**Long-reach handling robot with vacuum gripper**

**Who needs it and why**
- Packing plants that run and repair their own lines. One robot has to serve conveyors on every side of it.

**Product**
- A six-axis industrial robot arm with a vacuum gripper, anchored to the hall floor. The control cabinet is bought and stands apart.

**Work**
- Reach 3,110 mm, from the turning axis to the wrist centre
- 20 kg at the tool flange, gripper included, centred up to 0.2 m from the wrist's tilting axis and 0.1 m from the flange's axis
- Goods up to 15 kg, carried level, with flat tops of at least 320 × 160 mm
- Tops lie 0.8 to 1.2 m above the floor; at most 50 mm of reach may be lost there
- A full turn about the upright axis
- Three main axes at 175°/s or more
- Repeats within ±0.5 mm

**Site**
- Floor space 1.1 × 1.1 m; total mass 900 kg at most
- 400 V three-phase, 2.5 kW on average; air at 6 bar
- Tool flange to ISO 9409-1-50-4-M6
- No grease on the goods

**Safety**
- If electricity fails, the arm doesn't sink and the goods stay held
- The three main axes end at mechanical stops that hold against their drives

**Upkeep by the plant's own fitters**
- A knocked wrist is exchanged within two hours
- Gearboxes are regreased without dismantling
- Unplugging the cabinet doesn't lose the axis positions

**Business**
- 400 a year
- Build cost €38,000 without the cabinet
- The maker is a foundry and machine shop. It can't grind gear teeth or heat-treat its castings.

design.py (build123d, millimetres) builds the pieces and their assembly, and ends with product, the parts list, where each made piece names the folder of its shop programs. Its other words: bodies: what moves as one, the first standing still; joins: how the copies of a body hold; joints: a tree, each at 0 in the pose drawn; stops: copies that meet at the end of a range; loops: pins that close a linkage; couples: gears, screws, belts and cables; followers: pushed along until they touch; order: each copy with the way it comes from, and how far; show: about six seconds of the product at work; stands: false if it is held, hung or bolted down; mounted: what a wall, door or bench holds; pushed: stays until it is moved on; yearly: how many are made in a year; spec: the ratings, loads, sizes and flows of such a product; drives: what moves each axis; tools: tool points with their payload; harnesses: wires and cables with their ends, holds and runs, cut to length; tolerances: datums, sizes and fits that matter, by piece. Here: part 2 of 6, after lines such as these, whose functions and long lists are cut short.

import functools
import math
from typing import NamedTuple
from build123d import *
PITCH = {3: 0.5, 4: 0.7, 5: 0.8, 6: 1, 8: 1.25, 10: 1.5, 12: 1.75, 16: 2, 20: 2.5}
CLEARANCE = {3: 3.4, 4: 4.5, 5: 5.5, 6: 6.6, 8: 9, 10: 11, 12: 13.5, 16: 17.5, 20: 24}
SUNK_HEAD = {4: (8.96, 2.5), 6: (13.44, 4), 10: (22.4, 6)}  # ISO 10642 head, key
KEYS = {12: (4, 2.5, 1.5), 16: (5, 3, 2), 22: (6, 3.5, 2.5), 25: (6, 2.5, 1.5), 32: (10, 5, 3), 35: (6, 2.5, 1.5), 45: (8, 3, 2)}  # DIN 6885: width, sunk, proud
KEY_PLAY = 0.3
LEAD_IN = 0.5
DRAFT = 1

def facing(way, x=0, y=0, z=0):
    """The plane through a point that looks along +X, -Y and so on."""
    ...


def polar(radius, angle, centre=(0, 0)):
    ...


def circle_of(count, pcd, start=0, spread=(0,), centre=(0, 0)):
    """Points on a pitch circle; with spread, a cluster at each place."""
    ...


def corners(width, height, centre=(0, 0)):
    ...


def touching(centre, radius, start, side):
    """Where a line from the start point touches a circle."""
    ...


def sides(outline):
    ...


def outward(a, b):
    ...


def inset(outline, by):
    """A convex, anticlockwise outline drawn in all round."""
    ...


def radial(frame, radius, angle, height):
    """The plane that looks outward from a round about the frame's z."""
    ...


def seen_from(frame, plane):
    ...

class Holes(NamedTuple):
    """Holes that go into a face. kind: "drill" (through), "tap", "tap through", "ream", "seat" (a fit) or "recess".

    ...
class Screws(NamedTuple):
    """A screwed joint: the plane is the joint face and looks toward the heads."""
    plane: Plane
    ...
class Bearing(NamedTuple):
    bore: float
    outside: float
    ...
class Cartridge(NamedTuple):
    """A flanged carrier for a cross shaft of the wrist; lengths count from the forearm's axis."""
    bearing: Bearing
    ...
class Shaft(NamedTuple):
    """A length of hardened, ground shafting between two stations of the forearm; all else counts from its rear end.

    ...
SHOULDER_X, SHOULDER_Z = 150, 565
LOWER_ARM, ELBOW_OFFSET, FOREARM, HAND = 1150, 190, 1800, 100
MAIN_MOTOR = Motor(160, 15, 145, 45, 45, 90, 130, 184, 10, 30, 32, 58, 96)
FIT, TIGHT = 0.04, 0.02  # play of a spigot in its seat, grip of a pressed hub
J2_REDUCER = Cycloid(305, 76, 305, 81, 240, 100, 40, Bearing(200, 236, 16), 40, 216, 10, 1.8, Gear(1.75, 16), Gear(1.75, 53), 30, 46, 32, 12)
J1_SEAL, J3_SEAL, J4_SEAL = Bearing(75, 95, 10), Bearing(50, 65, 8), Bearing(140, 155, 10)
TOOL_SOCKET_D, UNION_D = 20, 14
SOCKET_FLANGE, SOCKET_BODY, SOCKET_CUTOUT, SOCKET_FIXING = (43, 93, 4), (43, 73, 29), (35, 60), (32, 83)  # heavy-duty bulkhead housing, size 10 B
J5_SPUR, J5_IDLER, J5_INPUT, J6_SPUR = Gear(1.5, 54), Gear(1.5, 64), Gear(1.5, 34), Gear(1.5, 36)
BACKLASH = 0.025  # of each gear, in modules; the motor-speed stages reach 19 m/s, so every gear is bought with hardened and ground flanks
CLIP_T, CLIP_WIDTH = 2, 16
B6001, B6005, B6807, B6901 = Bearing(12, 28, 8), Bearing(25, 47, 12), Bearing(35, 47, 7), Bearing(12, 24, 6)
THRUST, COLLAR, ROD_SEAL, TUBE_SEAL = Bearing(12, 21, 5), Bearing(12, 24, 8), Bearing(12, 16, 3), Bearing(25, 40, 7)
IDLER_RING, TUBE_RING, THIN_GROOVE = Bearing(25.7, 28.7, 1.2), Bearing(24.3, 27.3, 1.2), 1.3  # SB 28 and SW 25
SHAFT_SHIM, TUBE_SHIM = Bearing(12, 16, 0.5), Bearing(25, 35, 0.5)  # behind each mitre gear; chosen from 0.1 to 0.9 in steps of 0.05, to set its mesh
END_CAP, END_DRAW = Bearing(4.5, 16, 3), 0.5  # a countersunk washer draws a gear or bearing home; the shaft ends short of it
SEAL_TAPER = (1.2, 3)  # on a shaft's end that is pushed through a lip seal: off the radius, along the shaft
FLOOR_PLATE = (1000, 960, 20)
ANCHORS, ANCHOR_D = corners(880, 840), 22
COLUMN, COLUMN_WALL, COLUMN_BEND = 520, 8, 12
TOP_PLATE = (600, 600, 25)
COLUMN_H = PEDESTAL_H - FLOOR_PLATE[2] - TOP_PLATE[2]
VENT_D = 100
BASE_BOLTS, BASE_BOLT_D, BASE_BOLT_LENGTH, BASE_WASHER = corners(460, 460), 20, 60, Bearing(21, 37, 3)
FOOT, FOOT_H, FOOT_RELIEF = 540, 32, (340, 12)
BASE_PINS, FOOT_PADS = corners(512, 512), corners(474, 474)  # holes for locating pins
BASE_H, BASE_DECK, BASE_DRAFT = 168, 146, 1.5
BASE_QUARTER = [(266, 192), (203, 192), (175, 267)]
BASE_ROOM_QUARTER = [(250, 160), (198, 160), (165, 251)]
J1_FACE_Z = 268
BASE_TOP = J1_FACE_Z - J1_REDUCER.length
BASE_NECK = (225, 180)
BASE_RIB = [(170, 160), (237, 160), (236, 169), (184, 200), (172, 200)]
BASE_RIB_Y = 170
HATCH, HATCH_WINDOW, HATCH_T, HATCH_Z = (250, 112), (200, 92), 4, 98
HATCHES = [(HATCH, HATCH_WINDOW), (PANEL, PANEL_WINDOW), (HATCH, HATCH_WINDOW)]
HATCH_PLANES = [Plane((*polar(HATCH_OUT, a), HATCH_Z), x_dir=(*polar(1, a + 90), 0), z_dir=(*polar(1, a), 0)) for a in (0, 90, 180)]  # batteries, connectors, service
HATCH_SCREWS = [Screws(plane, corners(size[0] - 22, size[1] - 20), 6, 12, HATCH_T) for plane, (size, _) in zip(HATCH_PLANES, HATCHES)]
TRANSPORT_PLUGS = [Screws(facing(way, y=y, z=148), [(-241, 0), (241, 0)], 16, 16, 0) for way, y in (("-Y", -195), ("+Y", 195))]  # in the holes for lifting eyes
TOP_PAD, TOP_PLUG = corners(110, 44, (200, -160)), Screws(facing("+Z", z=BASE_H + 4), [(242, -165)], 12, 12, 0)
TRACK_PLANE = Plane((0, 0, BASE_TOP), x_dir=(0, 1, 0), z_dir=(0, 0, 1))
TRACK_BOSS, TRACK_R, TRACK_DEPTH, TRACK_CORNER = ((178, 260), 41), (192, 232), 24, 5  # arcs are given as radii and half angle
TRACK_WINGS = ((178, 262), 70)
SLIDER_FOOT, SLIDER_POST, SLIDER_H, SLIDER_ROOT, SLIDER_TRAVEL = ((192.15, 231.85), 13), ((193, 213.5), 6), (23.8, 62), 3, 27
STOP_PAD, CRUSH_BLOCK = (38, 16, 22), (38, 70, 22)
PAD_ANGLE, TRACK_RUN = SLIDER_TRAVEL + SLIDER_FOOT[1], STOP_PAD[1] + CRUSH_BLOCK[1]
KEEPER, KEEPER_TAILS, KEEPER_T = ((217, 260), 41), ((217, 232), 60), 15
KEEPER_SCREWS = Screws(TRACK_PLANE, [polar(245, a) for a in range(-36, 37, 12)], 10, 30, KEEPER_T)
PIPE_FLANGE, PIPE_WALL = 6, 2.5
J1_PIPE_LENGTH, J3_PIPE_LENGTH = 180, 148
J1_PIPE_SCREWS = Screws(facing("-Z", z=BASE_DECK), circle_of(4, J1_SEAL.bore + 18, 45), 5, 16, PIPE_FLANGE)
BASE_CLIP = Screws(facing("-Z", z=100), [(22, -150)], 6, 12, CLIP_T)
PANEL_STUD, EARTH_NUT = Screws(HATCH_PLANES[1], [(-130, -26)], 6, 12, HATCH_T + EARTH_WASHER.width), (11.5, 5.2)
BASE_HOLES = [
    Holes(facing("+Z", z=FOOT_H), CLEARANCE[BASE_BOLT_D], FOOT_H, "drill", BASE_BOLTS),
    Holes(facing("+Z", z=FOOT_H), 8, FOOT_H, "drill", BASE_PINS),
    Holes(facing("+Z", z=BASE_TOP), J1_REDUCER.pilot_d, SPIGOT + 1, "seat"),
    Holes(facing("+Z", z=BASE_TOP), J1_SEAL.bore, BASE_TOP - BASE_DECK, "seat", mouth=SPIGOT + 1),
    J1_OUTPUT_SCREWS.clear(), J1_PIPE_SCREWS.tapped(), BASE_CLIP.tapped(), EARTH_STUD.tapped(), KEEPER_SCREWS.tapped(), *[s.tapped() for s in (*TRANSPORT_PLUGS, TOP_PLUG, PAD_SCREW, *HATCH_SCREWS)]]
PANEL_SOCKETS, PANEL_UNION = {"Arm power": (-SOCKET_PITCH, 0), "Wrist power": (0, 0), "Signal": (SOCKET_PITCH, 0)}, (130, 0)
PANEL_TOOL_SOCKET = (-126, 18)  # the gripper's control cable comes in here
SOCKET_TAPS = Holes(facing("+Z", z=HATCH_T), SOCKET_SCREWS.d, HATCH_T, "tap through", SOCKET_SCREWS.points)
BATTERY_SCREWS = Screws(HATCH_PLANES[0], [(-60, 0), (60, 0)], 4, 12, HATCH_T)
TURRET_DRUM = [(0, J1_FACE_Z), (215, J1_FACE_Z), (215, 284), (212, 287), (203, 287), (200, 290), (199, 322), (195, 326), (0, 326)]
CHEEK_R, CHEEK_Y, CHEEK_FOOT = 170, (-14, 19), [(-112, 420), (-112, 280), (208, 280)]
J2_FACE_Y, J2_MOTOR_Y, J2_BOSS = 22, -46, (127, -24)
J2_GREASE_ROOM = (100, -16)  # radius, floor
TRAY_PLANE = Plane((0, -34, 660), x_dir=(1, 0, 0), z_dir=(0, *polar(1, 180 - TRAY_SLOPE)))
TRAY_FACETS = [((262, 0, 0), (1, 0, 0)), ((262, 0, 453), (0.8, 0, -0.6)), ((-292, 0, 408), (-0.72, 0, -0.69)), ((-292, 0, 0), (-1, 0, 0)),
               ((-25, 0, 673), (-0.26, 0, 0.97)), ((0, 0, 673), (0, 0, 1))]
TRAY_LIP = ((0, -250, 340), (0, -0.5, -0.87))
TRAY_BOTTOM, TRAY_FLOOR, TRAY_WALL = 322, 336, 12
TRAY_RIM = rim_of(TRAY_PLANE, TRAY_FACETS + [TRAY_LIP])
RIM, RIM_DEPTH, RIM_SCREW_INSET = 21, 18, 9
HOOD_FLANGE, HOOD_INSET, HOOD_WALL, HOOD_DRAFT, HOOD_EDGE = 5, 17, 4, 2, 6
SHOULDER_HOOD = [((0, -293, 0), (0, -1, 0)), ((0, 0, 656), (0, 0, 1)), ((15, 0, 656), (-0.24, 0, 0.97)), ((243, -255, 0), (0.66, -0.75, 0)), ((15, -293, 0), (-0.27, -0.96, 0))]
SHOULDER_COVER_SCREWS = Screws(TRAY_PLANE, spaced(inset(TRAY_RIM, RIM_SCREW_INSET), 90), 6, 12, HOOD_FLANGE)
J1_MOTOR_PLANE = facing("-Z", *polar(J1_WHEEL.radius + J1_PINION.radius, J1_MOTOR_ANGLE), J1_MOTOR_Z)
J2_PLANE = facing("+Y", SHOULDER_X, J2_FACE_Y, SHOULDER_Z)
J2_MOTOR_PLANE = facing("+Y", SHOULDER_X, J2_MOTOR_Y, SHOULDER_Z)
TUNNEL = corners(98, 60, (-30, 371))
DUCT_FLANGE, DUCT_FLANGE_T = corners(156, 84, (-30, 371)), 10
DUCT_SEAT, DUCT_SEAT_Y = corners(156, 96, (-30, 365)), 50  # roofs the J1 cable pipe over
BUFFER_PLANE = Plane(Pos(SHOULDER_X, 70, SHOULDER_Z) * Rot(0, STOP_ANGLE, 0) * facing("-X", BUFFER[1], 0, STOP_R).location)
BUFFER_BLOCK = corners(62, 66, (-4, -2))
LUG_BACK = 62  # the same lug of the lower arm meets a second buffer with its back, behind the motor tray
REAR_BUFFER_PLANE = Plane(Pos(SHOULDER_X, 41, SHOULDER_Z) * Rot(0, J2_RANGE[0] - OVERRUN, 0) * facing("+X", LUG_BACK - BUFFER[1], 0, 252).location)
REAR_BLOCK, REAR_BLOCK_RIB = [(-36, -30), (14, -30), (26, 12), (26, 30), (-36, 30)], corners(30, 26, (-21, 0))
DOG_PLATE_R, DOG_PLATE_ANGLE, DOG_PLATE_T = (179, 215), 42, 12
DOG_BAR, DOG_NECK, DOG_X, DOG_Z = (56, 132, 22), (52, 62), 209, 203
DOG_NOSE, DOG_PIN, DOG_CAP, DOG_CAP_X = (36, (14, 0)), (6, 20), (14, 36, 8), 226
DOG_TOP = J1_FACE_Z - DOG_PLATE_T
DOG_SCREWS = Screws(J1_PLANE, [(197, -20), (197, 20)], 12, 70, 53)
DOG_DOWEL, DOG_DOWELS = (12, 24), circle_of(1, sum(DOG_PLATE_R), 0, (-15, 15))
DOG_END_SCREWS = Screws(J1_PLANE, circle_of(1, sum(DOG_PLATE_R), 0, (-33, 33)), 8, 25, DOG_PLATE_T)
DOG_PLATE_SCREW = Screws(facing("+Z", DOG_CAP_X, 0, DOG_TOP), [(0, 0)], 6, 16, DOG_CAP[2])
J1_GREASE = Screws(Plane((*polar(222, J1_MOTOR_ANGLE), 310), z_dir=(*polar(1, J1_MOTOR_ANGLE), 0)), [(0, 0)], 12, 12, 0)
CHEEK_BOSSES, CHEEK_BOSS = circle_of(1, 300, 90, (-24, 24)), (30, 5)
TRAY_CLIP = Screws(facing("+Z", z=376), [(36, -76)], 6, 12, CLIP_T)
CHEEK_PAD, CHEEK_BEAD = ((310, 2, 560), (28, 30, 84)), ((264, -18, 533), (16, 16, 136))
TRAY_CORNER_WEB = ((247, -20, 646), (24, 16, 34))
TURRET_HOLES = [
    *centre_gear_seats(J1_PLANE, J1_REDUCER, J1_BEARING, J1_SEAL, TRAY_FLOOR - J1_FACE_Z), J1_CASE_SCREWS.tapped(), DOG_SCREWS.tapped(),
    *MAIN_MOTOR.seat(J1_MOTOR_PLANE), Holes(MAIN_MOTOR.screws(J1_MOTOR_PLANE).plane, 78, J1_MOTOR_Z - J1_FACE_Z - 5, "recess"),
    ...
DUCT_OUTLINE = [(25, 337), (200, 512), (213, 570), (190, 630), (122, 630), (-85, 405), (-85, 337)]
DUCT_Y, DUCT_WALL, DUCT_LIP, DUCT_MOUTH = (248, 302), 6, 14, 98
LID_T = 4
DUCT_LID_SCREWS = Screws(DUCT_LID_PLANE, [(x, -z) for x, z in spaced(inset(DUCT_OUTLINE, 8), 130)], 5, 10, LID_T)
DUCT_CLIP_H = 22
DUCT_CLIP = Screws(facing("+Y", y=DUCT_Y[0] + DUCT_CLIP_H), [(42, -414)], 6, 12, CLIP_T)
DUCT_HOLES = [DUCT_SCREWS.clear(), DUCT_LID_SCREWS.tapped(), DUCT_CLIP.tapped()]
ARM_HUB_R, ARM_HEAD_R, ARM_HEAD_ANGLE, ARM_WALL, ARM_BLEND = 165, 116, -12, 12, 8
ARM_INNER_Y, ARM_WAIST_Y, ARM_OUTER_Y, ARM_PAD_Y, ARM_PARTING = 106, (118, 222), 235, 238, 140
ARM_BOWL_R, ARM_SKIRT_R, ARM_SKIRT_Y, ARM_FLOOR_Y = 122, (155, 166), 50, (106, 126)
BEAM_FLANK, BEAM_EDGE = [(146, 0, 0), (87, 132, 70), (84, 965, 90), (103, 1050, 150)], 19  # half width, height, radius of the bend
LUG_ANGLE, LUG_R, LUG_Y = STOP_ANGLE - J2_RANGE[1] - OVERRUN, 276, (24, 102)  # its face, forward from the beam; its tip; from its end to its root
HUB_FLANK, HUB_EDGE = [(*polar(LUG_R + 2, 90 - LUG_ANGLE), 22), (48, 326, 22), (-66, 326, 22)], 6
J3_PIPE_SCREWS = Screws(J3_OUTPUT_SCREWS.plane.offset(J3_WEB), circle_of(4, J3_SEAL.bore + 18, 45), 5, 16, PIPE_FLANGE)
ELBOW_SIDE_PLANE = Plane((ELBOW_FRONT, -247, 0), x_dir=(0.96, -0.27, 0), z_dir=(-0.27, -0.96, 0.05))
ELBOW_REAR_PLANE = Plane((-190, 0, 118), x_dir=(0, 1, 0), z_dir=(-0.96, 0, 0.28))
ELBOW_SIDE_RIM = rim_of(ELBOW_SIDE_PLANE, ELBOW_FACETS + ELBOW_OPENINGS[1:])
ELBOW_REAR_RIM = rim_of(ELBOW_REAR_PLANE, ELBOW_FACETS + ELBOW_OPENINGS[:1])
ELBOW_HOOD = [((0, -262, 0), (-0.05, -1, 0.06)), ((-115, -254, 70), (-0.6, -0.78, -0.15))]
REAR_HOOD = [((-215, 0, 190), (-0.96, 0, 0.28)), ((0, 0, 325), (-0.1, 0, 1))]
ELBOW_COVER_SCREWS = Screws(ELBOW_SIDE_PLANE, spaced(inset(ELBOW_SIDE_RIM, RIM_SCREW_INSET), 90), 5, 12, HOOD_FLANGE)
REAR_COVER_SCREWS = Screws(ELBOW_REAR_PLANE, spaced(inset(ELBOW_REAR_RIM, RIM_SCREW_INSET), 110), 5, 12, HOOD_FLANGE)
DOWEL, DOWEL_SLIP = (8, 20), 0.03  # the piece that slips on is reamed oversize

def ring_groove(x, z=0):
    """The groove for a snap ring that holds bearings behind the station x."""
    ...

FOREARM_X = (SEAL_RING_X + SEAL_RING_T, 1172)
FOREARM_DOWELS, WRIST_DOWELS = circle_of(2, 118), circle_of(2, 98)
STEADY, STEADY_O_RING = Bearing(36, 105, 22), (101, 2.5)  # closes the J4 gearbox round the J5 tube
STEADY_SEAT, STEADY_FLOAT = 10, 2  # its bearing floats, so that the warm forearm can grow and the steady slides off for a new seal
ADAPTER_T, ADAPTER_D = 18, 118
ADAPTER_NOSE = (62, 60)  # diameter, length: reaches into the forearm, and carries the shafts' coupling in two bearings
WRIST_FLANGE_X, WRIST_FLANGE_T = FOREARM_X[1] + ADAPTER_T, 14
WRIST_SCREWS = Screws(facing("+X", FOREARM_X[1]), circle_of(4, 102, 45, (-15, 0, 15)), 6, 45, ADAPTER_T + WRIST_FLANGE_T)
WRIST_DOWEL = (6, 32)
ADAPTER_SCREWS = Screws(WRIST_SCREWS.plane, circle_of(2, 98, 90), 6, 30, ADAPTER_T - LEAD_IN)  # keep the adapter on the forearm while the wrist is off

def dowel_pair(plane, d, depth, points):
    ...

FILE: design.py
ADAPTER_HOLES = [Holes(facing("+Z", z=ADAPTER_T), CLEARANCE[WRIST_SCREWS.d], ADAPTER_T, "drill", WRIST_SCREWS.points),
                 Holes(facing("+Z", z=ADAPTER_T), WRIST_DOWEL[0], ADAPTER_T, "ream", WRIST_DOWELS)]
ADAPTER_SUNK, ADAPTER_SINK = ADAPTER_HOLES[0]._replace(points=ADAPTER_SCREWS.points), SUNK_HEAD[ADAPTER_SCREWS.d][0] + 2 * LEAD_IN

# ---------------------------------------------------------------- wrist; from the wrist centre
CROSS_X = -J5_SPUR.radius - 2 * J5_IDLER.radius - J5_INPUT.radius  # where the mitre gears turn the long shafts' drive sideways
WRIST_ROOT = WRIST_FLANGE_X - FOREARM
WRIST_TUBE = [(57, WRIST_ROOT), (57, WRIST_ROOT + WRIST_FLANGE_T), (44, WRIST_ROOT + WRIST_FLANGE_T), (44, -535), (48, -525), (48, -200)]
TIE_X, TIE_ANGLE, TIE_BAND, DRESS_D = 1285, 35, (9, 1.5), 18  # holds the gripper's lines on the tube: station, angle, width and thickness, bundle
WRIST_BORE_R, WRIST_BORE_END = 38, -249
FORK_GAP, THROAT_X = 39, -104
NEAR_CHEEK = [(62, -30), (62, 30), (40, 58), (-178, 58), (-234, 30), (-234, -30), (-178, -58), (40, -58)]
NEAR_FACE, FAR_FACE, FAR_CHEEK_R, WRIST_COVER_T = 83, 69, 40, 3
WRIST_FLARE = [(-330, 0, 68, 68, 30), (-240, -14, 120, 92, 26), (-178, -10, 134, 114, 12), (THROAT_X, -10, 134, 114, 12)]  # x, middle y, width, height, corner
MITRE_ROOM = ((-160, -2.5, 0), (84, 81, 84))
J5_CARTRIDGE = Cartridge(B6001, 42.5, 50, 46, 66, 61, 86, 76)
J6_CARTRIDGE = Cartridge(B6901, 28, B6807.journal, 38, 48, 50, 61, 54.5)
CARTRIDGE_FLANGE, GEAR_LIFT, J5_FACE, J6_FACE = 3, 7, 10, 8
CROSS_SHAFT, SHAFT_COLLAR_D, KEY_LENGTH = (12, 51.5), 15, 10
END_SCREW = Screws(Plane.XY, [(0, 0)], 4, 12, END_DRAW + END_CAP.width)
CARTRIDGES = [(J5_CARTRIDGE, facing("-Y", CROSS_X)), (J6_CARTRIDGE, facing("+Y", CROSS_X)), (J6_CARTRIDGE, facing("+Y"))]
CARTRIDGE_SCREWS = [Screws(plane.offset(c.floor), circle_of(4, c.pcd, 45), 3, 8, CARTRIDGE_FLANGE) for c, plane in CARTRIDGES]
IDLER_PLANES = [facing("-Y", -J5_INPUT.radius - J5_IDLER.radius, -J5_CARTRIDGE.floor), *[facing("+Y", CROSS_X * k / 3, J6_CARTRIDGE.floor) for k in (2, 1)]]
AXLE_PIN, AXLE_H = (10, 8), GEAR_LIFT + B6001.width - END_DRAW
J5_MOUNTING, J5_PINION_MOUNTING, J6_MOUNTING = 42, 48, 27.5  # from a mitre gear's apex to its back
TUBE_BEARING_X = CROSS_X - J5_PINION_MOUNTING - TUBE_SHIM.width - TUBE_RING.width - 2 * B6005.width
TUBE_SEAL_X = TUBE_BEARING_X - TUBE_SEAL.width - 2
# J5 is driven through a tube, J6 through a rod inside it. Both part at the wrist's flange and at the elbow, where they slide on keys
# Each length of tube has a needle cup in a ground seat at either end, and a thrust bearing on each free end holds the rod. Nothing whirls under 6400 rpm.
TUBE, ROD = (15.2, 25), (0, 12)
TUBE_SLEEVE, TUBE_GRIP, CUP_RELIEF = Bearing(TUBE[1] - 2 * TIGHT, 30, 60), 30, 0.1  # shrunk on, it joins the forearm's two lengths and holds 55 Nm at least
TUBE_COUPLING, ROD_COUPLING, COUPLING_ROOM, RING_LIP = Bearing(22, 38, 111), Bearing(ROD[1], 20, 36), 2, 4
TUBE_COUPLING_X = FOREARM_X[1] - ADAPTER_NOSE[1] - RING_LIP
ROD_COUPLING_X = TUBE_COUPLING_X + TUBE_GRIP + THRUST.width
ROD_X, TUBE_X, SLEEVE_X = 87, 120, 629
WRIST_TUBE_X, WRIST_TUBE_END = ROD_COUPLING_X + ROD_COUPLING.width + COUPLING_ROOM + COLLAR.width + THRUST.width, FOREARM + CROSS_X - J6_MOUNTING - SHAFT_SHIM.width - THRUST.width
STEADY_JOURNAL = [FOREARM_X[0] - STEADY.width + STEADY_SEAT + STEADY_FLOAT + z - TUBE_X for z in (0, B6005.width)]
WRIST_JOURNAL = [FOREARM + TUBE_BEARING_X + z - WRIST_TUBE_X for z in (0, 2 * B6005.width)]
J5_SHAFT = Shaft(*TUBE, TUBE_X, SLEEVE_X, (True, False), (STEADY_JOURNAL[0], 0), STEADY_JOURNAL, (0, TUBE_GRIP))
J5_FRONT_SHAFT = Shaft(*TUBE, SLEEVE_X, TUBE_COUPLING_X + TUBE_GRIP, (False, True), cups=(TUBE_GRIP, 0))
J5_WRIST_SHAFT = Shaft(*TUBE, WRIST_TUBE_X, WRIST_TUBE_END, eased=(WRIST_JOURNAL[0], WRIST_TUBE_END - WRIST_TUBE_X - WRIST_JOURNAL[1]), journal=WRIST_JOURNAL, cups=(0, ROD_SEAL.width))
J6_SHAFT = Shaft(*ROD, ROD_X, ROD_COUPLING_X + (ROD_COUPLING.width - COUPLING_ROOM) / 2, eased=(0, ROD_COUPLING.width / 2))
J6_WRIST_SHAFT = Shaft(*ROD, J6_SHAFT.end + COUPLING_ROOM, FOREARM + CROSS_X - 13, eased=(ROD_COUPLING.width / 2 + 1, 0))
TUBES, RODS = (J5_SHAFT, J5_FRONT_SHAFT, J5_WRIST_SHAFT), (J6_SHAFT, J6_WRIST_SHAFT)
TILT_BOX, TILT_TOP, TILT_BOTTOM = (84, 74), 91, -37
J5_CASE, J5_OUTPUT_D, J5_PILOT_D, J5_SEAT_Y = Bearing(68, 85, 16), 68, 24, 48  # flat strain wave unit, size 25, with its own seal round the output
J5_INPUT_Z = J5_CARTRIDGE.floor + GEAR_LIFT - J5_SEAT_Y
J5_INPUT_BEARING_Z = (3 - B6901.width, J5_INPUT_Z - SHAFT_SHIM.width - B6901.width)  # its input shaft runs in a ball bearing on each side of the cam
J5_CASE_SCREWS = Screws(facing("-Y", y=-J5_SEAT_Y), circle_of(12, 78, 15), 3, 22, J5_CASE.width)
J5_OUTPUT_SCREWS = Screws(facing("+Y", y=-TILT_BOX[1] / 2), circle_of(8, 33, 22.5), 5, 16, 8)
NEAR_COVER_SCREWS = Screws(facing("-Y", y=-NEAR_FACE), [(x, s * 51) for x in (-175, -105, -35, 35) for s in (1, -1)] + [(55, z) for z in (-29, 0, 29)] + [(-225, 25), (-214, 0), (-225, -25)], 4, 10, WRIST_COVER_T)
FAR_COVER_SCREWS = Screws(facing("+Y", y=FAR_FACE), [(CROSS_X * k / 3, s * 36) for k in range(4) for s in (1, -1)] + [(36, 0), (CROSS_X - 36, 0)], 4, 10, WRIST_COVER_T)
NEAR_GEAR_ROOM, FAR_GEAR_ROOM = 89, 63
IDLER_ROOM = Holes(facing("-Y", IDLER_PLANES[0].origin.X, -NEAR_FACE), 2 * J5_IDLER.tip + 4, NEAR_FACE - J5_CARTRIDGE.floor, "recess")
WRIST_PAD = ((-150, 0, 57), (80, 50, 8))
FILLER_D, FILLER_LID = 20, (76, 46)  # the mitre gears are greased through the pad
FILLER_SCREWS = Screws(facing("+Z", WRIST_PAD[0][0], 0, WRIST_PAD[0][2] + WRIST_PAD[1][2] / 2), corners(60, 30), 4, 10, WRIST_COVER_T)
WRIST_PORTS = [Screws(facing("+Z" if z > 0 else "-Z", x, y, z), [(0, 0)], 6, 6, 0)  # a pair for each spur gear room, and the mitre room's drain
               for x, y, z in ((-150, -72, 58), (0, -72, -58), (-27, 59, FAR_CHEEK_R), (-81, 59, -FAR_CHEEK_R), (-140, 0, -57))]
PORT_WALLS = (14, 14, 9, 9, 15)
WRIST_HOLES = [
    Holes(facing("-X", WRIST_ROOT), CLEARANCE[WRIST_SCREWS.d], WRIST_FLANGE_T, "drill", WRIST_SCREWS.points), *dowel_pair(facing("-X", WRIST_ROOT), WRIST_DOWEL[0], 8, WRIST_DOWELS),
    Holes(facing("+X", THROAT_X), B6005.seat, THROAT_X - TUBE_BEARING_X, "seat"), ring_groove(TUBE_BEARING_X + 2 * B6005.width),
    Holes(facing("+X", THROAT_X), TUBE_SEAL.outside, THROAT_X - TUBE_SEAL_X, "seat", mouth=None), Holes(facing("+X", THROAT_X), 34, THROAT_X - WRIST_BORE_END, "recess"),
    Holes(CARTRIDGE_SCREWS[0].plane, J5_CARTRIDGE.body_d, 18, "seat"), Holes(facing("+Y", y=J6_CARTRIDGE.floor), J6_CARTRIDGE.body_d, 12, "seat", [(CROSS_X, 0), (0, 0)]),
    Holes(facing("-Y", y=-J5_CARTRIDGE.floor), J5_CASE.outside, J5_CARTRIDGE.floor - J5_SEAT_Y, "seat", mouth=None), Holes(facing("-Y", y=-J5_CARTRIDGE.floor), J5_OUTPUT_D + 2, J5_CARTRIDGE.floor - FORK_GAP, "recess"),
    Holes(J5_CASE_SCREWS.plane, J5_CASE_SCREWS.d, J5_SEAT_Y - FORK_GAP, "tap through", J5_CASE_SCREWS.points),
    *[Holes(plane, AXLE_PIN[0], AXLE_PIN[1] + 0.5, "seat") for plane in IDLER_PLANES], *[s.tapped() for s in CARTRIDGE_SCREWS],
    NEAR_COVER_SCREWS.tapped(), FAR_COVER_SCREWS.tapped(), IDLER_ROOM, FILLER_SCREWS.tapped(), Holes(FILLER_SCREWS.plane, FILLER_D, 20, "drill"),
    *[Holes(plug.plane, plug.d, wall, "tap through") for plug, wall in zip(WRIST_PORTS, PORT_WALLS)]]
J6_CASE_FLANGE, J6_CASE_D, J6_CASE_LENGTH, J6_OUTPUT_D, J6_SPIGOT_D = 20, 76, 47, 62, 44  # strain wave gearhead, size 20
J6_PLANE = facing("-Z", z=TILT_BOTTOM)
J6_CASE_SCREWS = Screws(J6_PLANE, corners(72, 62), 5, 30, J6_CASE_FLANGE)
TILT_PORTS = Screws(facing("-X", -TILT_BOX[0] / 2), [(0, -14), (0, 26)], 6, 6, 0)
TILT_HOLES = [
    Holes(J6_PLANE, J6_SPIGOT_D, 58, "seat"), J6_CASE_SCREWS.tapped(),
    Holes(facing("+Y", y=TILT_BOX[1] / 2), B6807.seat, B6807.width + 1, "seat"), Holes(facing("+Y", y=TILT_BOX[1] / 2), 44.5, TILT_BOX[1] - J5_OUTPUT_SCREWS.grip, "recess"),
    Holes(facing("-Y", y=-TILT_BOX[1] / 2), J5_PILOT_D, J5_OUTPUT_SCREWS.grip, "seat"), J5_OUTPUT_SCREWS.clear(), *TILT_PORTS.port(5, 22)]

# ---------------------------------------------------------------- tool flange (ISO 9409-1-50-4-M6) and gripper; from the flange's face
FLANGE_T, FLANGE_D, FLANGE_PILOT_D, FLANGE_RECESS, FLANGE_PCD, FLANGE_PIN = 14, 76, 63, (31.5, 6), 50, (6, 12)
FLANGE_SCREWS = Screws(facing("-Z", z=FLANGE_T), [polar(FLANGE_PCD / 2, a + s) for a in (90, 180, 270) for s in (-15, 15)], 5, 16, 8)
STEM_FLANGE, STEM_D, STEM_FOOT, STEM_LENGTH = 8, 28, (48, 9), 85
STEM_SCREWS = Screws(facing("-Z"), circle_of(4, FLANGE_PCD, 45), 6, 16, STEM_FLANGE)
FLANGE_HOLES = [FLANGE_SCREWS.clear(), FLANGE_SCREWS.sunk(FLANGE_T - FLANGE_SCREWS.grip), Holes(facing("-Z"), STEM_SCREWS.d, FLANGE_T, "tap through", STEM_SCREWS.points),
                Holes(facing("-Z"), FLANGE_PIN[0], FLANGE_PIN[1] / 2, "ream", [(FLANGE_PCD / 2, 0)])]
SPACER = Bearing(12, 114, 8)
MANIFOLD, MANIFOLD_TOP = (294, 140, 16), -STEM_LENGTH - SPACER.width
GASKET, GASKET_CORNER, GASKET_RECESS = (280, 114, 1.5), 10, 1  # closed-cell foam, squeezed by a third when the plates meet
GASKET_OUTLINE = corners(GASKET[0] - 1, GASKET[1] - 1)
CUP_PLATE_T = 8
CUP_PLATE_Z = MANIFOLD_TOP - MANIFOLD[2] - CUP_PLATE_T
GRIPPER_SCREWS = Screws(facing("+Z", z=MANIFOLD_TOP), circle_of(4, 38, 45), 5, 25, STEM_FOOT[1] + SPACER.width)
STEM_HOLES = [STEM_SCREWS.clear(), Holes(facing("+Z"), FLANGE_PIN[0] + DOWEL_SLIP, STEM_FLANGE, "ream", [(FLANGE_PCD / 2, 0)]), GRIPPER_SCREWS.clear()]
CUP_PITCH, CUP_COLUMNS, CUP_D, CUP_H, AIR_THREAD = 47, 6, 39, 51, 8
CUP_ROWS = 3
CUP_X = [(k - (CUP_COLUMNS - 1) / 2) * CUP_PITCH for k in range(CUP_COLUMNS)]
CUPS = [(x, (k - (CUP_ROWS - 1) / 2) * CUP_PITCH) for x in CUP_X for k in range(CUP_ROWS)]
CHANNEL = (10, 4)
CUP_PLATE_SCREWS = Screws(facing("-Z", z=MANIFOLD_TOP - MANIFOLD[2]), [(x, y) for x in CUP_X for y in (-63, 63)], 5, 16, CUP_PLATE_T)
EJECTOR, EJECTOR_X, EJECTOR_LIFT, AIR_BORE = (25, 42), 99, 10, 4
CHANNELS = [((x, -CUP_PITCH), (x, CUP_PITCH)) for x in CUP_X] + [((s * EJECTOR_X, 0), (s * CUP_X[5], 0)) for s in (1, -1)]
# Two vacuum zones: a passage above the channels, drilled from each end, joins every second column, so that neighbours hang on different ejectors
PASSAGE_D, PASSAGE_Z = 5, -6
PASSAGES = [Screws(facing(way, s * MANIFOLD[0] / 2, s * CUP_PITCH, MANIFOLD_TOP + PASSAGE_Z), [(0, 0)], 6, 6, 0) for way, s in (("+X", 1), ("-X", -1))]
PASSAGE_DROPS = [(s * x, s * CUP_PITCH) for s in (1, -1) for x in CUP_X[1::2]]
VALVE, VALVE_X, VALVE_LIFT = (38, 52, 30), 67, 17
COIL, COIL_X, COIL_CAP = (26, 34, 33), 4, (20, 22)
VALVE_STEM, VALVE_STEMS = (6, 6), [(0, VALVE_LIFT + 9), (0, VALVE_LIFT + 21)]  # they plug into the ejector: vacuum switch and blow-off below, supply above
VALVE_BACK = facing("+X", VALVE[0] / 2, 0, VALVE_LIFT + VALVE[2] / 2)
VALVE_PORTS = Holes(VALVE_BACK, 10, 9, "tap", [(-18, 0), (18, 0)])  # the two ends of its supply gallery
VALVE_EXHAUST = Holes(facing("+Z", -14, 0, VALVE_LIFT + VALVE[2]), 5, 5, "tap")
EJECTOR_PORTS = [Holes(facing(way, z=z), AIR_THREAD, 9, "tap") for way, z in (("-Z", EJECTOR_LIFT), ("+Z", EJECTOR_LIFT + EJECTOR[1]))]
FITTING_THREAD, FITTING_NECK, FITTING_HEXAGON = 7, (13, 4), (19.6, 9)  # diameter and top, from the port's face
INLET_FITTING, LINK_FITTING = (17, 24), (14, 16, 18)  # diameter, reach, and the elbow's leg
LINK_DROOP = 20  # the elbows point down, so that the hose between them keeps clear of the fork
EJECTOR_SILENCER, VALVE_SILENCER = (11, 28), (7, 15)
BRACKET, BRACKET_T, BRACKET_BEND, BRACKET_CORNER = (22, 80, 42), 3, 4, 5  # foot, width, height
BRACKET_SCREWS = Screws(facing("+Z", z=MANIFOLD_TOP), corners(68, 66), 5, 20, SPACER.width + BRACKET_T)
VALVE_SCREWS = Screws(VALVE_BACK, [(0, -6), (0, 10)], 4, 10, BRACKET_T)
VALVE_COVER_SCREWS = Screws(facing("+Y", 0, VALVE[1] / 2, VALVE_LIFT + 24), [(-13, 0), (13, 0)], 3, 6, 0)
VALVE_CLIP = Screws(radial(facing("+Z", -10), 30, -65, VALVE_LIFT + 52), [(0, 0)], 6, 10, CLIP_T)  # on the valve's fixing boss; takes the pull of the lines off their plugs
VALVE_HOLES = [VALVE_PORTS, VALVE_EXHAUST, VALVE_SCREWS.tapped(), VALVE_COVER_SCREWS.tapped(), VALVE_CLIP.tapped()]
MANIFOLD_PLANE = facing("+Z", z=MANIFOLD_TOP)
MANIFOLD_HOLES = [GRIPPER_SCREWS.tapped(MANIFOLD_PLANE), BRACKET_SCREWS.tapped(MANIFOLD_PLANE), CUP_PLATE_SCREWS.tapped(MANIFOLD_PLANE),
                  Holes(facing("+Z"), AIR_THREAD, MANIFOLD[2] - CHANNEL[1], "tap through", [(-EJECTOR_X, 0), (EJECTOR_X, 0)]),
                  *[holes for passage in PASSAGES for holes in passage.port(PASSAGE_D, MANIFOLD[0] / 2 - CUP_X[1] + 3, MANIFOLD_PLANE)],
                  Holes(facing("+Z", z=PASSAGE_Z), AIR_BORE, MANIFOLD[2] - CHANNEL[1] + PASSAGE_Z + 1, "drill", PASSAGE_DROPS)]
BRACKET_HOLES = [BRACKET_SCREWS._replace(points=BRACKET_SCREWS.points[1:3]).clear(facing("+Z", -VALVE_X, 0, MANIFOLD_TOP)), VALVE_SCREWS.clear(),
                 Holes(VALVE_BACK.offset(BRACKET_T), FITTING_NECK[0] + 1, BRACKET_T, "drill", VALVE_PORTS.points)]
CUP_PLATE_HOLES = [Holes(facing("+Z", z=CUP_PLATE_T), AIR_THREAD, CUP_PLATE_T, "tap through", CUPS),
                   Holes(facing("+Z", z=CUP_PLATE_T), CLEARANCE[CUP_PLATE_SCREWS.d], CUP_PLATE_T, "drill", CUP_PLATE_SCREWS.points)]


# ---------------------------------------------------------------- features
def drilled_depth(holes):
    """How deep the full diameter of the drill goes ahead of a tap or reamer."""
    return holes.depth + {"tap": 2 * PITCH.get(holes.d, 0), "ream": 1}.get(holes.kind, 0)


def drill_size(holes):
    if holes.kind.startswith("tap"):
        return round(holes.d - PITCH[holes.d] + 0.01, 1)
    return round(holes.d - 0.2, 1) if holes.kind == "ream" else holes.d


def cut(table):
    """Takes a table of holes out of the part that is being built."""
    small = []
    for holes in table:
        rows = [(holes.d / 2, 0), (holes.d / 2, -holes.depth if holes.kind == "tap" else -drilled_depth(holes))]
        if holes.kind == "tap":
            rows += [(drill_size(holes) / 2, -holes.depth), (drill_size(holes) / 2, -drilled_depth(holes))]
        if holes.kind == "seat" and holes.mouth is not None:
            rows[:1] = [(holes.d / 2 + LEAD_IN, -holes.mouth), (holes.d / 2, -holes.mouth - LEAD_IN)]
        section = Face(Wire.make_polygon([(r, 0, z) for r, z in solid_section(rows)]))
        tools = [holes.plane.location * Pos(x, y) * Solid.revolve(section, 360, Axis.Z) for x, y in holes.points]
        if holes.kind in ("tap", "ream"):
            small += tools
        else:
            add(tools, mode=Mode.SUBTRACT)
    if small:
        add(small, mode=Mode.SUBTRACT)


def solid_section(rows):
    return [(0, rows[0][1]), *rows, (0, rows[-1][1])]


def turned(section, plane=Plane.XY, mode=Mode.ADD):
    """Revolves a closed section of (radius, height) points about the plane's normal."""
    with BuildSketch(Plane(plane.origin, plane.x_dir, -plane.y_dir)) as sketch:
        Polygon(*section, align=None)
    revolve(sketch.sketch, Axis(plane.origin, plane.z_dir), mode=mode)


def chamfered(section, size=LEAD_IN):
    """A turned section with a lead-in on each square outside corner."""
    section = [p for p, q in sides(section) if p != q]
    turn = math.copysign(1, sum(a[0] * b[1] - a[1] * b[0] for a, b in sides(section)))
    result = []
    for before, here, after in zip(section[-1:] + section[:-1], section, section[1:] + section[:1]):
        back, ahead = math.dist(here, before), math.dist(here, after)
        bend = ((here[0] - before[0]) * (after[1] - here[1]) - (here[1] - before[1]) * (after[0] - here[0])) / (back * ahead)
        if here[0] > 0 and turn * bend > 0.99 and min(back, ahead) > 2.5 * size:
            result += [tuple(h + (p - h) * size / run for h, p in zip(here, point)) for point, run in ((before, back), (after, ahead))]
        else:
            result.append(here)
    return result


def prism(plane, outline, start, end, corner=0, taper=0, mode=Mode.ADD):
    """Extrudes an outline with rounded corners between two heights over the plane."""
    with BuildSketch(plane.offset(start)) as sketch:
        Polygon(*outline, align=None)
        if corner:
            fillet(sketch.vertices(), corner)
    extrude(sketch.sketch, abs(end - start), dir=plane.z_dir * math.copysign(1, end - start), taper=taper, mode=mode)


def boss(plane, d, start, end, points=((0, 0),), mode=Mode.ADD):
    """Round bosses between two heights over the plane."""
    with BuildSketch(plane.offset(start)) as sketch:
        with Locations(*points):
            Circle(d / 2)
    extrude(sketch.sketch, end - start, dir=plane.z_dir, mode=mode)


def slot(plane, a, b, width, start, end, mode=Mode.ADD):
    with BuildSketch(plane.offset(start)) as sketch:
        SlotCenterPoint(((a[0] + b[0]) / 2, (a[1] + b[1]) / 2), b, width)
    extrude(sketch.sketch, end - start, dir=plane.z_dir, mode=mode)


def arc_corners(radii, half_angle, beyond=0):
    """The corners of a strip along an arc about +x; its ends may stand parallel to the two radii, and beyond them."""
    return [polar(radii[k], side * (half_angle + math.degrees(math.asin(beyond / radii[k])))) for k, side in ((1, -1), (1, 1), (0, 1), (0, -1))]


def arc_strip(plane, outline, start, end, corner, taper=0, mode=Mode.ADD):
    with BuildSketch(plane.offset(start)) as sketch:
        with BuildLine():
            for a, b, c in (outline[:3], (*outline[2:], outline[0])):
                ThreePointArc(a, (math.hypot(*a), 0), b)
                Line(b, c)
        make_face()
        fillet(sketch.vertices(), corner)
    extrude(sketch.sketch, abs(end - start), dir=plane.z_dir * math.copysign(1, end - start), taper=taper, mode=mode)


def countersink(d, points, top):
    for place in points:
        turned([(0, 0), (d / 2, 0), (0, -d / 2)], facing("+Z", *place, top), Mode.SUBTRACT)


def groove(d, start, end, beyond):
    """A ring groove from its own diameter to one beyond the face that it is cut in."""
    turned(ring_section(*sorted((d, beyond)), start, end), mode=Mode.SUBTRACT)


def block(centre, size, edge=0, mode=Mode.ADD):
    box = Pos(Vector(centre) - Vector(size) / 2) * Solid.make_box(*size)
    add(box.fillet(edge, box.edges()) if edge else box, mode=mode)


def faceted(facets, wall=0, edge=0):
    """The convex body behind a list of facets (point, normal), each moved in by the wall, with rounded edges."""
    with BuildPart() as body:
        Box(3000, 3000, 3000)
        for point, normal in facets:
            split(bisect_by=Plane(point, z_dir=normal).offset(-wall), keep=Keep.BOTTOM)
        if edge:
            fillet(body.edges(), edge)
    return body.part


def rib(plane, outline, thickness):
    """A cast rib: its outline stands on the plane's x axis or above it, and it thins upward by its draft."""
    foot = min(y for _, y in outline)
    flanks = [((0, foot, side * thickness / 2), (0, 0.04, side)) for side in (1, -1)]
    add(plane.location * faceted(flanks + [((*a, 0), (*outward(a, b), 0)) for a, b in sides(outline)], edge=2))


def keyway(bore, start, end):
    width, _, proud = KEYS[bore]
    prism(Plane.XY, [(0, -width / 2), (bore / 2 + proud + KEY_PLAY, -width / 2), (bore / 2 + proud + KEY_PLAY, width / 2), (0, width / 2)], start, end, mode=Mode.SUBTRACT)


def key_on(shaft_d, middle, length, mode):
    """A round-ended key, or its seat, on the +x side of a shaft along z."""
    width, sunk, proud = KEYS[shaft_d]
    slot(Plane.YZ, (0, middle - (length - width) / 2), (0, middle + (length - width) / 2), width, shaft_d / 2 - sunk, shaft_d / 2 + proud, mode)


def half_tooth(module, teeth, radius):
    """Half the angle, in degrees, that a 20 degree involute tooth fills at a radius."""
    pitch_r, pressure = module * teeth / 2, math.radians(20)
    roll = math.acos(min(pitch_r * math.cos(pressure) / radius, 1))
    return math.degrees((math.pi / 2 - BACKLASH) / teeth + math.tan(pressure) - pressure - math.tan(roll) + roll)


def toothed(gear, start, end, mode=Mode.ADD):
    """An involute spur toothing between two heights, with a tooth on +x."""
    root = gear.radius - 1.25 * gear.module
    foot = max(root, gear.radius * math.cos(math.radians(20)))
    flank = [(r, half_tooth(*gear, r)) for r in (foot, (foot + gear.tip) / 2, gear.tip)]
    step, edges = 360 / gear.teeth, []
    for k in range(gear.teeth):
        rising, falling = ([polar(r, k * step + side * a) for r, a in flank] for side in (-1, 1))
        ground = [polar(root, k * step + a) for a in (-flank[0][1], flank[0][1], step - flank[0][1])]
        edges += [Edge.make_three_point_arc(*rising), Edge.make_line(rising[2], falling[2]), Edge.make_three_point_arc(*falling[::-1]), Edge.make_line(ground[1], ground[2])]
        if foot > root:
            edges += [Edge.make_line(ground[0], rising[0]), Edge.make_line(falling[0], ground[1])]
    extrude(Pos(0, 0, start) * Face(Wire(edges)), end - start, dir=(0, 0, 1), mode=mode)


def ring_section(bore, outside, start, end):
    return [(bore / 2, start), (outside / 2, start), (outside / 2, end), (bore / 2, end)]


def plate(outline, thickness, corner, holes=()):
    """A flat piece on z = 0 with through holes, given as (diameter, points)."""
    with BuildPart() as part:
        prism(Plane.XY, outline, 0, thickness, corner)
        for d, points in holes:
            boss(Plane.XY, d, 0, thickness, points, Mode.SUBTRACT)
    return part.part


def machined(skin, room, holes):
    """A casting: its skin, less the cored room, with its seats and holes."""
    with BuildPart() as part:
        add(skin)
        add(room, mode=Mode.SUBTRACT)
        cut(holes)
    return part.part


SIDE_VIEW = facing("-Y")  # sketches of x and z; heights count toward -y


# ---------------------------------------------------------------- pedestal
def make_floor_plate():
    return plate(corners(*FLOOR_PLATE[:2]), FLOOR_PLATE[2], 10, [(ANCHOR_D, ANCHORS)])


def make_column_half():
    with BuildPart() as part:
        prism(Plane.XY, corners(COLUMN, COLUMN), 0, COLUMN_H, COLUMN_BEND + COLUMN_WALL)
        prism(Plane.XY, inset(corners(COLUMN, COLUMN), COLUMN_WALL), 0, COLUMN_H, COLUMN_BEND, mode=Mode.SUBTRACT)
        split(bisect_by=Plane.XZ)
    return part.part


def make_top_plate():
    return plate(corners(*TOP_PLATE[:2]), TOP_PLATE[2], 6, [(BASE_BOLT_D, BASE_BOLTS), (VENT_D, [(0, 0)])])


# ---------------------------------------------------------------- base
def all_round(quarter):
    half = quarter + [(-x, y) for x, y in quarter[::-1]]
    return half + [(-x, -y) for x, y in half]


@functools.cache
def base_skin():
    with BuildPart() as part:
        prism(Plane.XY, all_round(BASE_QUARTER), FOOT_RELIEF[1], BASE_H, 12, BASE_DRAFT)
        fillet(part.edges().group_by(Axis.Z)[-1], 6)
        prism(Plane.XY, corners(FOOT, FOOT), 0, FOOT_H - 2, 10, BASE_DRAFT)
        for pad in FOOT_PADS:
            prism(Plane.XY, corners(58, 58, pad), FOOT_H - 2, FOOT_H, 8)
        for size in ((FOOT_RELIEF[0], 2 * FOOT), (2 * FOOT, FOOT_RELIEF[0])):
            prism(Plane.XY, corners(*size), 0, FOOT_RELIEF[1], mode=Mode.SUBTRACT)
        turned(solid_section([(BASE_NECK[0], BASE_H), (BASE_NECK[1], BASE_TOP)]))
        for side in (1, -1):
            rib(SIDE_VIEW.offset(-BASE_RIB_Y), [(side * x, z) for x, z in BASE_RIB][::side], 16)
        for plane, (size, _) in zip(HATCH_PLANES, HATCHES):
            prism(plane, corners(*size), -14, 0, 8)
        for plugs in TRANSPORT_PLUGS:
            boss(plugs.plane, 30, -10, 0, plugs.points)
        prism(TOP_PLUG.plane, TOP_PAD, -6, 0, 6, 10)
        arc_strip(TRACK_PLANE, arc_corners(*TRACK_BOSS), 0, -TRACK_DEPTH - 4, 6, -BASE_DRAFT)
        arc_strip(TRACK_PLANE, arc_corners(*TRACK_WINGS), CRUSH_BLOCK[2] - TRACK_DEPTH, -TRACK_DEPTH, 6, -BASE_DRAFT)
    return part.part


@functools.cache
def base_room():
    with BuildPart() as part:
        prism(Plane.XY, all_round(BASE_ROOM_QUARTER), -1, BASE_DECK + 4, 14, BASE_DRAFT)
        fillet(part.edges().group_by(Axis.Z)[-1], 6)
        boss(Plane.XY, 240, BASE_DECK, BASE_H, mode=Mode.SUBTRACT)
        boss(BASE_CLIP.plane, 22, -60, 0, BASE_CLIP.points, Mode.SUBTRACT)
        for plane, (_, window) in zip(HATCH_PLANES, HATCHES):
            prism(plane, corners(*window), -35, 1, 8)
    return part.part


def track_ends(less=0):
    """The two straight ends of the stop's groove, four points each, anticlockwise; less draws them in all round."""
    inner, outer, run = TRACK_R[0] + less, TRACK_R[1] - less, TRACK_RUN - less
    end = [polar(along, PAD_ANGLE + 90, polar(r, PAD_ANGLE)) for r, along in ((outer, 0), (outer, run), (inner, run), (inner, 0))]
    return end, [(x, -y) for x, y in end[::-1]]


def make_base():
    ends = track_ends()
    with BuildPart() as part:
        add(machined(base_skin(), base_room(), BASE_HOLES))
        with BuildSketch(TRACK_PLANE):
            with BuildLine():
                for end, other in (ends, ends[::-1]):
                    FilletPolyline(*end, radius=TRACK_CORNER)
                    ThreePointArc(end[-1], (math.hypot(*end[-1]), 0), other[0])
            make_face()
        extrude(amount=TRACK_DEPTH, dir=(0, 0, -1), mode=Mode.SUBTRACT)
    return part.part


def make_stop_slider():
    foot, height = SLIDER_H
    with BuildPart() as part:
        arc_strip(Plane.XY, arc_corners(*TRACK_BOSS), 0, foot, 2)
        arc_strip(Plane.XY, arc_corners(*SLIDER_POST), foot, height, 2)
        fillet(part.faces().filter_by(Axis.Z).sort_by(Axis.Z)[1].inner_wires()[0].edges(), SLIDER_ROOT)
        arc_strip(Plane.XY, arc_corners(*SLIDER_FOOT), 0, height, 2, mode=Mode.INTERSECT)
    return part.part


def make_stop_keeper():
    with BuildPart() as part:
        for strip in (KEEPER, KEEPER_TAILS):
            arc_strip(Plane.XY, arc_corners(*strip), 0, KEEPER_T, 6)
        fillet([part.edges().sort_by_distance((*polar(KEEPER_TAILS[0][1], side * KEEPER[1]), KEEPER_T / 2))[0] for side in (1, -1)], 6)
        cut([KEEPER_SCREWS.clear(TRACK_PLANE)])
        countersink(SUNK_HEAD[KEEPER_SCREWS.d][0], KEEPER_SCREWS.points, KEEPER_T)
    return part.part


def make_service_hatch(extra=(), side=0):
    return plate(corners(*HATCHES[side][0]), HATCH_T, 8, [(CLEARANCE[HATCH_SCREWS[side].d], HATCH_SCREWS[side].points), *extra])


def make_battery_hatch():
    return make_service_hatch([(CLEARANCE[BATTERY_SCREWS.d], BATTERY_SCREWS.points)])


def make_connector_panel():
    with BuildPart() as part:
        add(make_service_hatch([(UNION_D + 0.5, [PANEL_UNION]), (TOOL_SOCKET_D + 0.5, [PANEL_TOOL_SOCKET]), (CLEARANCE[PANEL_STUD.d], PANEL_STUD.points),
                                (SOCKET_TAPS.d, SOCKET_TAPS.points)], side=1))
        for place in PANEL_SOCKETS.values():
            prism(Plane.XY, corners(*SOCKET_CUTOUT, place), 0, HATCH_T, 2, mode=Mode.SUBTRACT)
    return part.part

def pipe_section(seal, length):
    """A cable pipe: its flange stands on z = 0, and the lip seal runs on its far end."""
    outside, inside = (seal.bore - FIT) / 2, seal.bore / 2 - PIPE_WALL
    return chamfered([(inside, -length), (outside - SEAL_TAPER[0], -length), (outside, SEAL_TAPER[1] - length), (outside, 0),
                      (seal.bore / 2 + 16, 0), (seal.bore / 2 + 16, PIPE_FLANGE), (inside + 3, PIPE_FLANGE), (inside, PIPE_FLANGE - 3)])


def cable_pipe(seal, length, screws):
    with BuildPart() as part:
        turned(pipe_section(seal, length))
        cut([screws.clear(screws.plane)])
    return part.part


def make_j1_cable_pipe():
    return cable_pipe(J1_SEAL, J1_PIPE_LENGTH, J1_PIPE_SCREWS)


def make_j3_cable_pipe():
    return cable_pipe(J3_SEAL, J3_PIPE_LENGTH, J3_PIPE_SCREWS)


# ---------------------------------------------------------------- turret
def opening(plane, rim):
    """The way through the rim that a faceted cover is screwed to."""
    prism(plane, inset(rim, RIM), -RIM_DEPTH - 1, 1, 8)


@functools.cache
def turret_skin():
    shoulder = (SHOULDER_X, SHOULDER_Z)
    with BuildPart() as part:
        with BuildSketch(SIDE_VIEW.offset(-CHEEK_Y[1])):
            with BuildLine():
                crown = ThreePointArc(touching(shoulder, CHEEK_R, CHEEK_FOOT[-1], 1), polar(CHEEK_R, 90, shoulder), touching(shoulder, CHEEK_R, CHEEK_FOOT[0], -1))
                Polyline(crown @ 1, *CHEEK_FOOT, crown @ 0)
            make_face()
        extrude(amount=CHEEK_Y[1] - CHEEK_Y[0])
        fillet([e for f in part.faces().filter_by(Axis.Y) for e in f.edges()], 4)
        turned(TURRET_DRUM)
        add(faceted(TRAY_FACETS + [TRAY_LIP, (TRAY_PLANE.offset(-4).origin, TRAY_PLANE.z_dir), ((0, 0, TRAY_BOTTOM), (0, 0, -1)), ((0, CHEEK_Y[1] - 5, 0), (0, 1, 0))], edge=3))
        prism(TRAY_PLANE, TRAY_RIM, -RIM_DEPTH, 0, 9)
        boss(SIDE_VIEW, 2 * J2_BOSS[0], 0, -J2_BOSS[1], [shoulder])
        boss(J2_PLANE, J2_REDUCER.flange_d + 5, -10, 0)
        prism(SIDE_VIEW, DUCT_SEAT, -DUCT_SEAT_Y, 0, 8)
        prism(BUFFER_PLANE, BUFFER_BLOCK, -44, 0, 12)
        prism(REAR_BUFFER_PLANE, REAR_BLOCK, -40, 0, 6)
        prism(REAR_BUFFER_PLANE, REAR_BLOCK_RIB, -190, -30, 5)
        boss(facing("-Y", SHOULDER_X, CHEEK_Y[0], SHOULDER_Z), CHEEK_BOSS[0], -2, CHEEK_BOSS[1], CHEEK_BOSSES)
        block(*CHEEK_BEAD, 5)
        block((175, 60, 292), (64, 86, 16), 4)
        block((194, 0, 285), (36, 60, 24), 4)
        block(*CHEEK_PAD, 3)
        boss(J1_GREASE.plane, 30, -30, 0)
    return part.part


@functools.cache
def turret_room():
    with BuildPart() as part:
        add(faceted(TRAY_FACETS + [TRAY_LIP, (TRAY_PLANE.offset(TRAY_WALL - RIM_DEPTH).origin, TRAY_PLANE.z_dir), ((0, 0, TRAY_FLOOR - TRAY_WALL), (0, 0, -1)),
                                   ((0, CHEEK_Y[1] - 5, 0), (0, 1, 0))], TRAY_WALL))
        opening(TRAY_PLANE, TRAY_RIM)
        boss(SIDE_VIEW, 2 * CHEEK_R, -CHEEK_Y[1], -CHEEK_Y[0], [(SHOULDER_X, SHOULDER_Z)], Mode.SUBTRACT)
        boss(SIDE_VIEW, 2 * J2_BOSS[0], 0, -J2_BOSS[1], [(SHOULDER_X, SHOULDER_Z)], Mode.SUBTRACT)
        prism(SIDE_VIEW, DUCT_FLANGE, -J2_FACE_Y, 4, 8, mode=Mode.SUBTRACT)
        block(*TRAY_CORNER_WEB, mode=Mode.SUBTRACT)
        for plane in (J1_MOTOR_PLANE, J2_MOTOR_PLANE):
            prism(plane, corners(MAIN_MOTOR.side, MAIN_MOTOR.side), 0, 30, 14, mode=Mode.SUBTRACT)
        boss(TRAY_CLIP.plane, 22, -46, 0, TRAY_CLIP.points, Mode.SUBTRACT)
        prism(SIDE_VIEW, TUNNEL, -DUCT_SEAT_Y - 1, 20, 10)
        boss(Plane.XY, J1_SEAL.bore + 9, TURRET_DRUM[-1][1], 345)
        boss(J2_PLANE, 2 * J2_GREASE_ROOM[0], J2_GREASE_ROOM[1] - J2_FACE_Y, 1)
    return part.part


def make_turret():
    return machined(turret_skin(), turret_room(), TURRET_HOLES)


def hood_body(plane, rim, facets, wall):
    """The raised part of a faceted cover, in the frame of its rim: drafted walls, closed by the given facets."""
    lean = math.tan(math.radians(HOOD_DRAFT))
    walls = [((*a, 0), (*outward(a, b), lean)) for a, b in sides(inset(rim, HOOD_INSET))]
    roof = [(p.origin, p.z_dir) for p in (seen_from(plane, Plane(point, z_dir=normal)) for point, normal in facets)]
    core = faceted(walls + roof + [((0, 0, -HOOD_EDGE - 2), (0, 0, -1))], HOOD_EDGE)
    with BuildPart() as part:
        add(core)
        offset(amount=HOOD_EDGE - wall, kind=Kind.ARC)
        split(bisect_by=Plane.XY.offset(-1 if wall else 1))
    return part.part


def hood_skin(plane, rim, facets):
    with BuildPart() as part:
        prism(Plane.XY, rim, 0, HOOD_FLANGE, 9, HOOD_DRAFT)
        add(hood_body(plane, rim, facets, 0))
    return part.part


def hood(plane, rim, facets, screws):
    return machined(hood_skin(plane, rim, facets), hood_body(plane, rim, facets, HOOD_WALL), [screws.clear(plane)])


SHOULDER_COVER = (TRAY_PLANE, TRAY_RIM, SHOULDER_HOOD)
ELBOW_COVER = (ELBOW_SIDE_PLANE, ELBOW_SIDE_RIM, ELBOW_HOOD)
REAR_COVER = (ELBOW_REAR_PLANE, ELBOW_REAR_RIM, REAR_HOOD)


def make_shoulder_cover():
    return hood(*SHOULDER_COVER, SHOULDER_COVER_SCREWS)


def make_elbow_cover():
    return hood(*ELBOW_COVER, ELBOW_COVER_SCREWS)


def make_rear_cover():
    return hood(*REAR_COVER, REAR_COVER_SCREWS)


DOG_PLATE_HOLES = [Holes(facing("+Z", z=DOG_PLATE_T), d, DOG_PLATE_T, kind, points) for d, kind, points in (
    (CLEARANCE[DOG_SCREWS.d], "drill", DOG_SCREWS.points), (CLEARANCE[DOG_END_SCREWS.d], "drill", DOG_END_SCREWS.points), (DOG_DOWEL[0] + DOWEL_SLIP, "ream", DOG_DOWELS))]


def make_dog_plate():
    with BuildPart() as part:
        turned(ring_section(2 * DOG_PLATE_R[0], 2 * DOG_PLATE_R[1], 0, DOG_PLATE_T))
        prism(Plane.XY, [(0, 0), polar(400, -DOG_PLATE_ANGLE), polar(400, DOG_PLATE_ANGLE)], 0, DOG_PLATE_T, mode=Mode.INTERSECT)
        cut(DOG_PLATE_HOLES)
    return part.part


DOG_PLANE = facing("+Z", DOG_X, 0, DOG_Z)
DOG_H = DOG_TOP - DOG_Z
DOG_HOLES = [DOG_SCREWS.clear(DOG_PLANE), DOG_SCREWS.sunk(J1_FACE_Z - DOG_SCREWS.grip - DOG_Z, DOG_PLANE)]
DOG_TOP_HOLES = [DOG_PLATE_SCREW.tapped(DOG_PLANE), Holes(facing("+Z", 14, 56, DOG_BAR[2]), DOG_PIN[0], DOG_PIN[1] / 2, "ream")]


def make_stop_dog():
    with BuildPart() as part:
        prism(Plane.XY, corners(*DOG_BAR[:2]), 0, DOG_BAR[2], 10)
        boss(Plane.XY, DOG_NOSE[0], 0, DOG_BAR[2], [DOG_NOSE[1]])
        fillet([e for e in part.edges().filter_by(Axis.Z) if 1 < abs(e.center().Y) < DOG_NOSE[0] / 2], 10)
        prism(Plane.XY, corners(*DOG_NECK), DOG_BAR[2], DOG_H, 10)
        cut(DOG_HOLES + DOG_TOP_HOLES)
    return part.part


def make_dog_cap():
    return plate(corners(*DOG_CAP[:2]), DOG_CAP[2], 4, [(CLEARANCE[DOG_PLATE_SCREW.d], DOG_PLATE_SCREW.points)])


@functools.cache
def duct_skin():
    with BuildPart() as part:
        prism(SIDE_VIEW, DUCT_OUTLINE, -DUCT_Y[1], -DUCT_Y[0], 14, DRAFT)
        fillet(part.edges().group_by(Axis.Y)[0], 3)
        prism(SIDE_VIEW, corners(108, 66, (-30, 371)), -DUCT_Y[0] - DUCT_WALL, -DUCT_SEAT_Y, 14)
        prism(SIDE_VIEW, DUCT_FLANGE, -DUCT_SEAT_Y - DUCT_FLANGE_T, -DUCT_SEAT_Y, 8)
    return part.part


@functools.cache
def duct_room():
    with BuildPart() as part:
        prism(SIDE_VIEW, inset(DUCT_OUTLINE, DUCT_WALL), -DUCT_Y[1] + 12, -DUCT_Y[0] - DUCT_WALL, 8)
        prism(SIDE_VIEW, inset(DUCT_OUTLINE, DUCT_LIP), -DUCT_Y[1] - 1, -DUCT_Y[1] + 12, 8)
        prism(SIDE_VIEW, corners(96, 54, (-30, 371)), -DUCT_Y[0] - 10, -DUCT_SEAT_Y + 1, 9)
        boss(SIDE_VIEW, DUCT_MOUTH, -DUCT_Y[0] - 10, -DUCT_Y[0] + 1, [(SHOULDER_X, SHOULDER_Z)])
        boss(DUCT_CLIP.plane, 20, 2 - DUCT_CLIP_H, 0, DUCT_CLIP.points, Mode.SUBTRACT)
    return part.part


def make_cable_duct():
    return machined(duct_skin(), duct_room(), DUCT_HOLES)


def make_duct_lid():
    return plate([(x, -z) for x, z in DUCT_OUTLINE], LID_T, 14, [(CLEARANCE[DUCT_LID_SCREWS.d], DUCT_LID_SCREWS.points)])


# ---------------------------------------------------------------- lower arm
def round_bends(sketch, rows):
    """Rounds the corners of a sketch that rows of (x, y, radius) name."""
    for *place, radius in rows:
        if radius:
            fillet(sketch.vertices().sort_by_distance((*place, 0))[0], radius)


def arm_plan(rows, centre, radius):
    """A part of the lower arm seen along its axes: flanks that run anticlockwise from a round and back on to it."""
    start, end = touching(centre, radius, rows[0][:2], -1), touching(centre, radius, rows[-1][:2], 1)
    with BuildSketch(SIDE_VIEW.offset(-ARM_PARTING)) as sketch:
        with BuildLine():
            flanks = Polyline(start, *[row[:2] for row in rows], end)
            TangentArc(end, start, tangent=flanks % 1)
        make_face()
        round_bends(sketch, rows)
    return sketch.sketch


def beam_plan(wall=0):
    return arm_plan([(side * (x - wall), z, radius) for side in (-1, 1) for x, z, radius in BEAM_FLANK[::side]], (0, LOWER_ARM), ARM_HEAD_R - wall)


def hub_plan():
    return arm_plan(HUB_FLANK, (0, 0), ARM_HUB_R)


def bent_outline(rows, plane=Plane.YZ):
    with BuildSketch(plane) as sketch:
        Polygon(*[row[:2] for row in rows], align=None)
        round_bends(sketch, rows)
    return sketch.sketch


def two_views(plan, side, edge, taper=0):
    """The body that has both outlines, rounded where its flanks meet its faces."""
    with BuildPart() as part:
        extrude(plan, 125, both=True, taper=taper)
        extrude(side, 200, both=True, mode=Mode.INTERSECT)
        flanks = [f for f in part.faces() if abs(abs(f.normal_at().Y) - math.sin(math.radians(taper))) < 0.001]
        walls = [e for f in flanks for e in f.edges()]
        fillet([e for f in part.faces() if f not in flanks for e in f.edges() if e in walls], edge)
    return part.part


def stop_reliefs():
    """The ways of the two J2 buffers through the hub's inner side; they leave the skirt and the lug, blended at their roots."""
    with BuildPart() as part:
        with BuildSketch(SIDE_VIEW.offset(-LUG_Y[1])) as sketch:
            Polygon(*corners(500, 400, (0, 180)), align=None)
            Circle(ARM_SKIRT_R[1], mode=Mode.SUBTRACT)
            Polygon((LUG_BACK, LUG_BACK / math.tan(math.radians(LUG_ANGLE))), polar(500, 90 - LUG_ANGLE), (LUG_BACK, 500), align=None, mode=Mode.SUBTRACT)
            fillet(sketch.vertices(), 3 * ARM_BLEND)
        extrude(amount=LUG_Y[1], taper=-DRAFT)
        fillet(part.edges().group_by(Axis.Y)[-1], ARM_BLEND)
    return part.part


def cast_lug(outline, faces, edge):
    """A lug that is drafted both ways from the lower arm's parting, with rounded ends."""
    with BuildPart() as part:
        for y in faces:
            prism(SIDE_VIEW, outline, -ARM_PARTING, -y, edge + 2, DRAFT)
        fillet([e for f in part.faces().filter_by(Axis.Y) for e in f.edges()], edge)
    return part.part
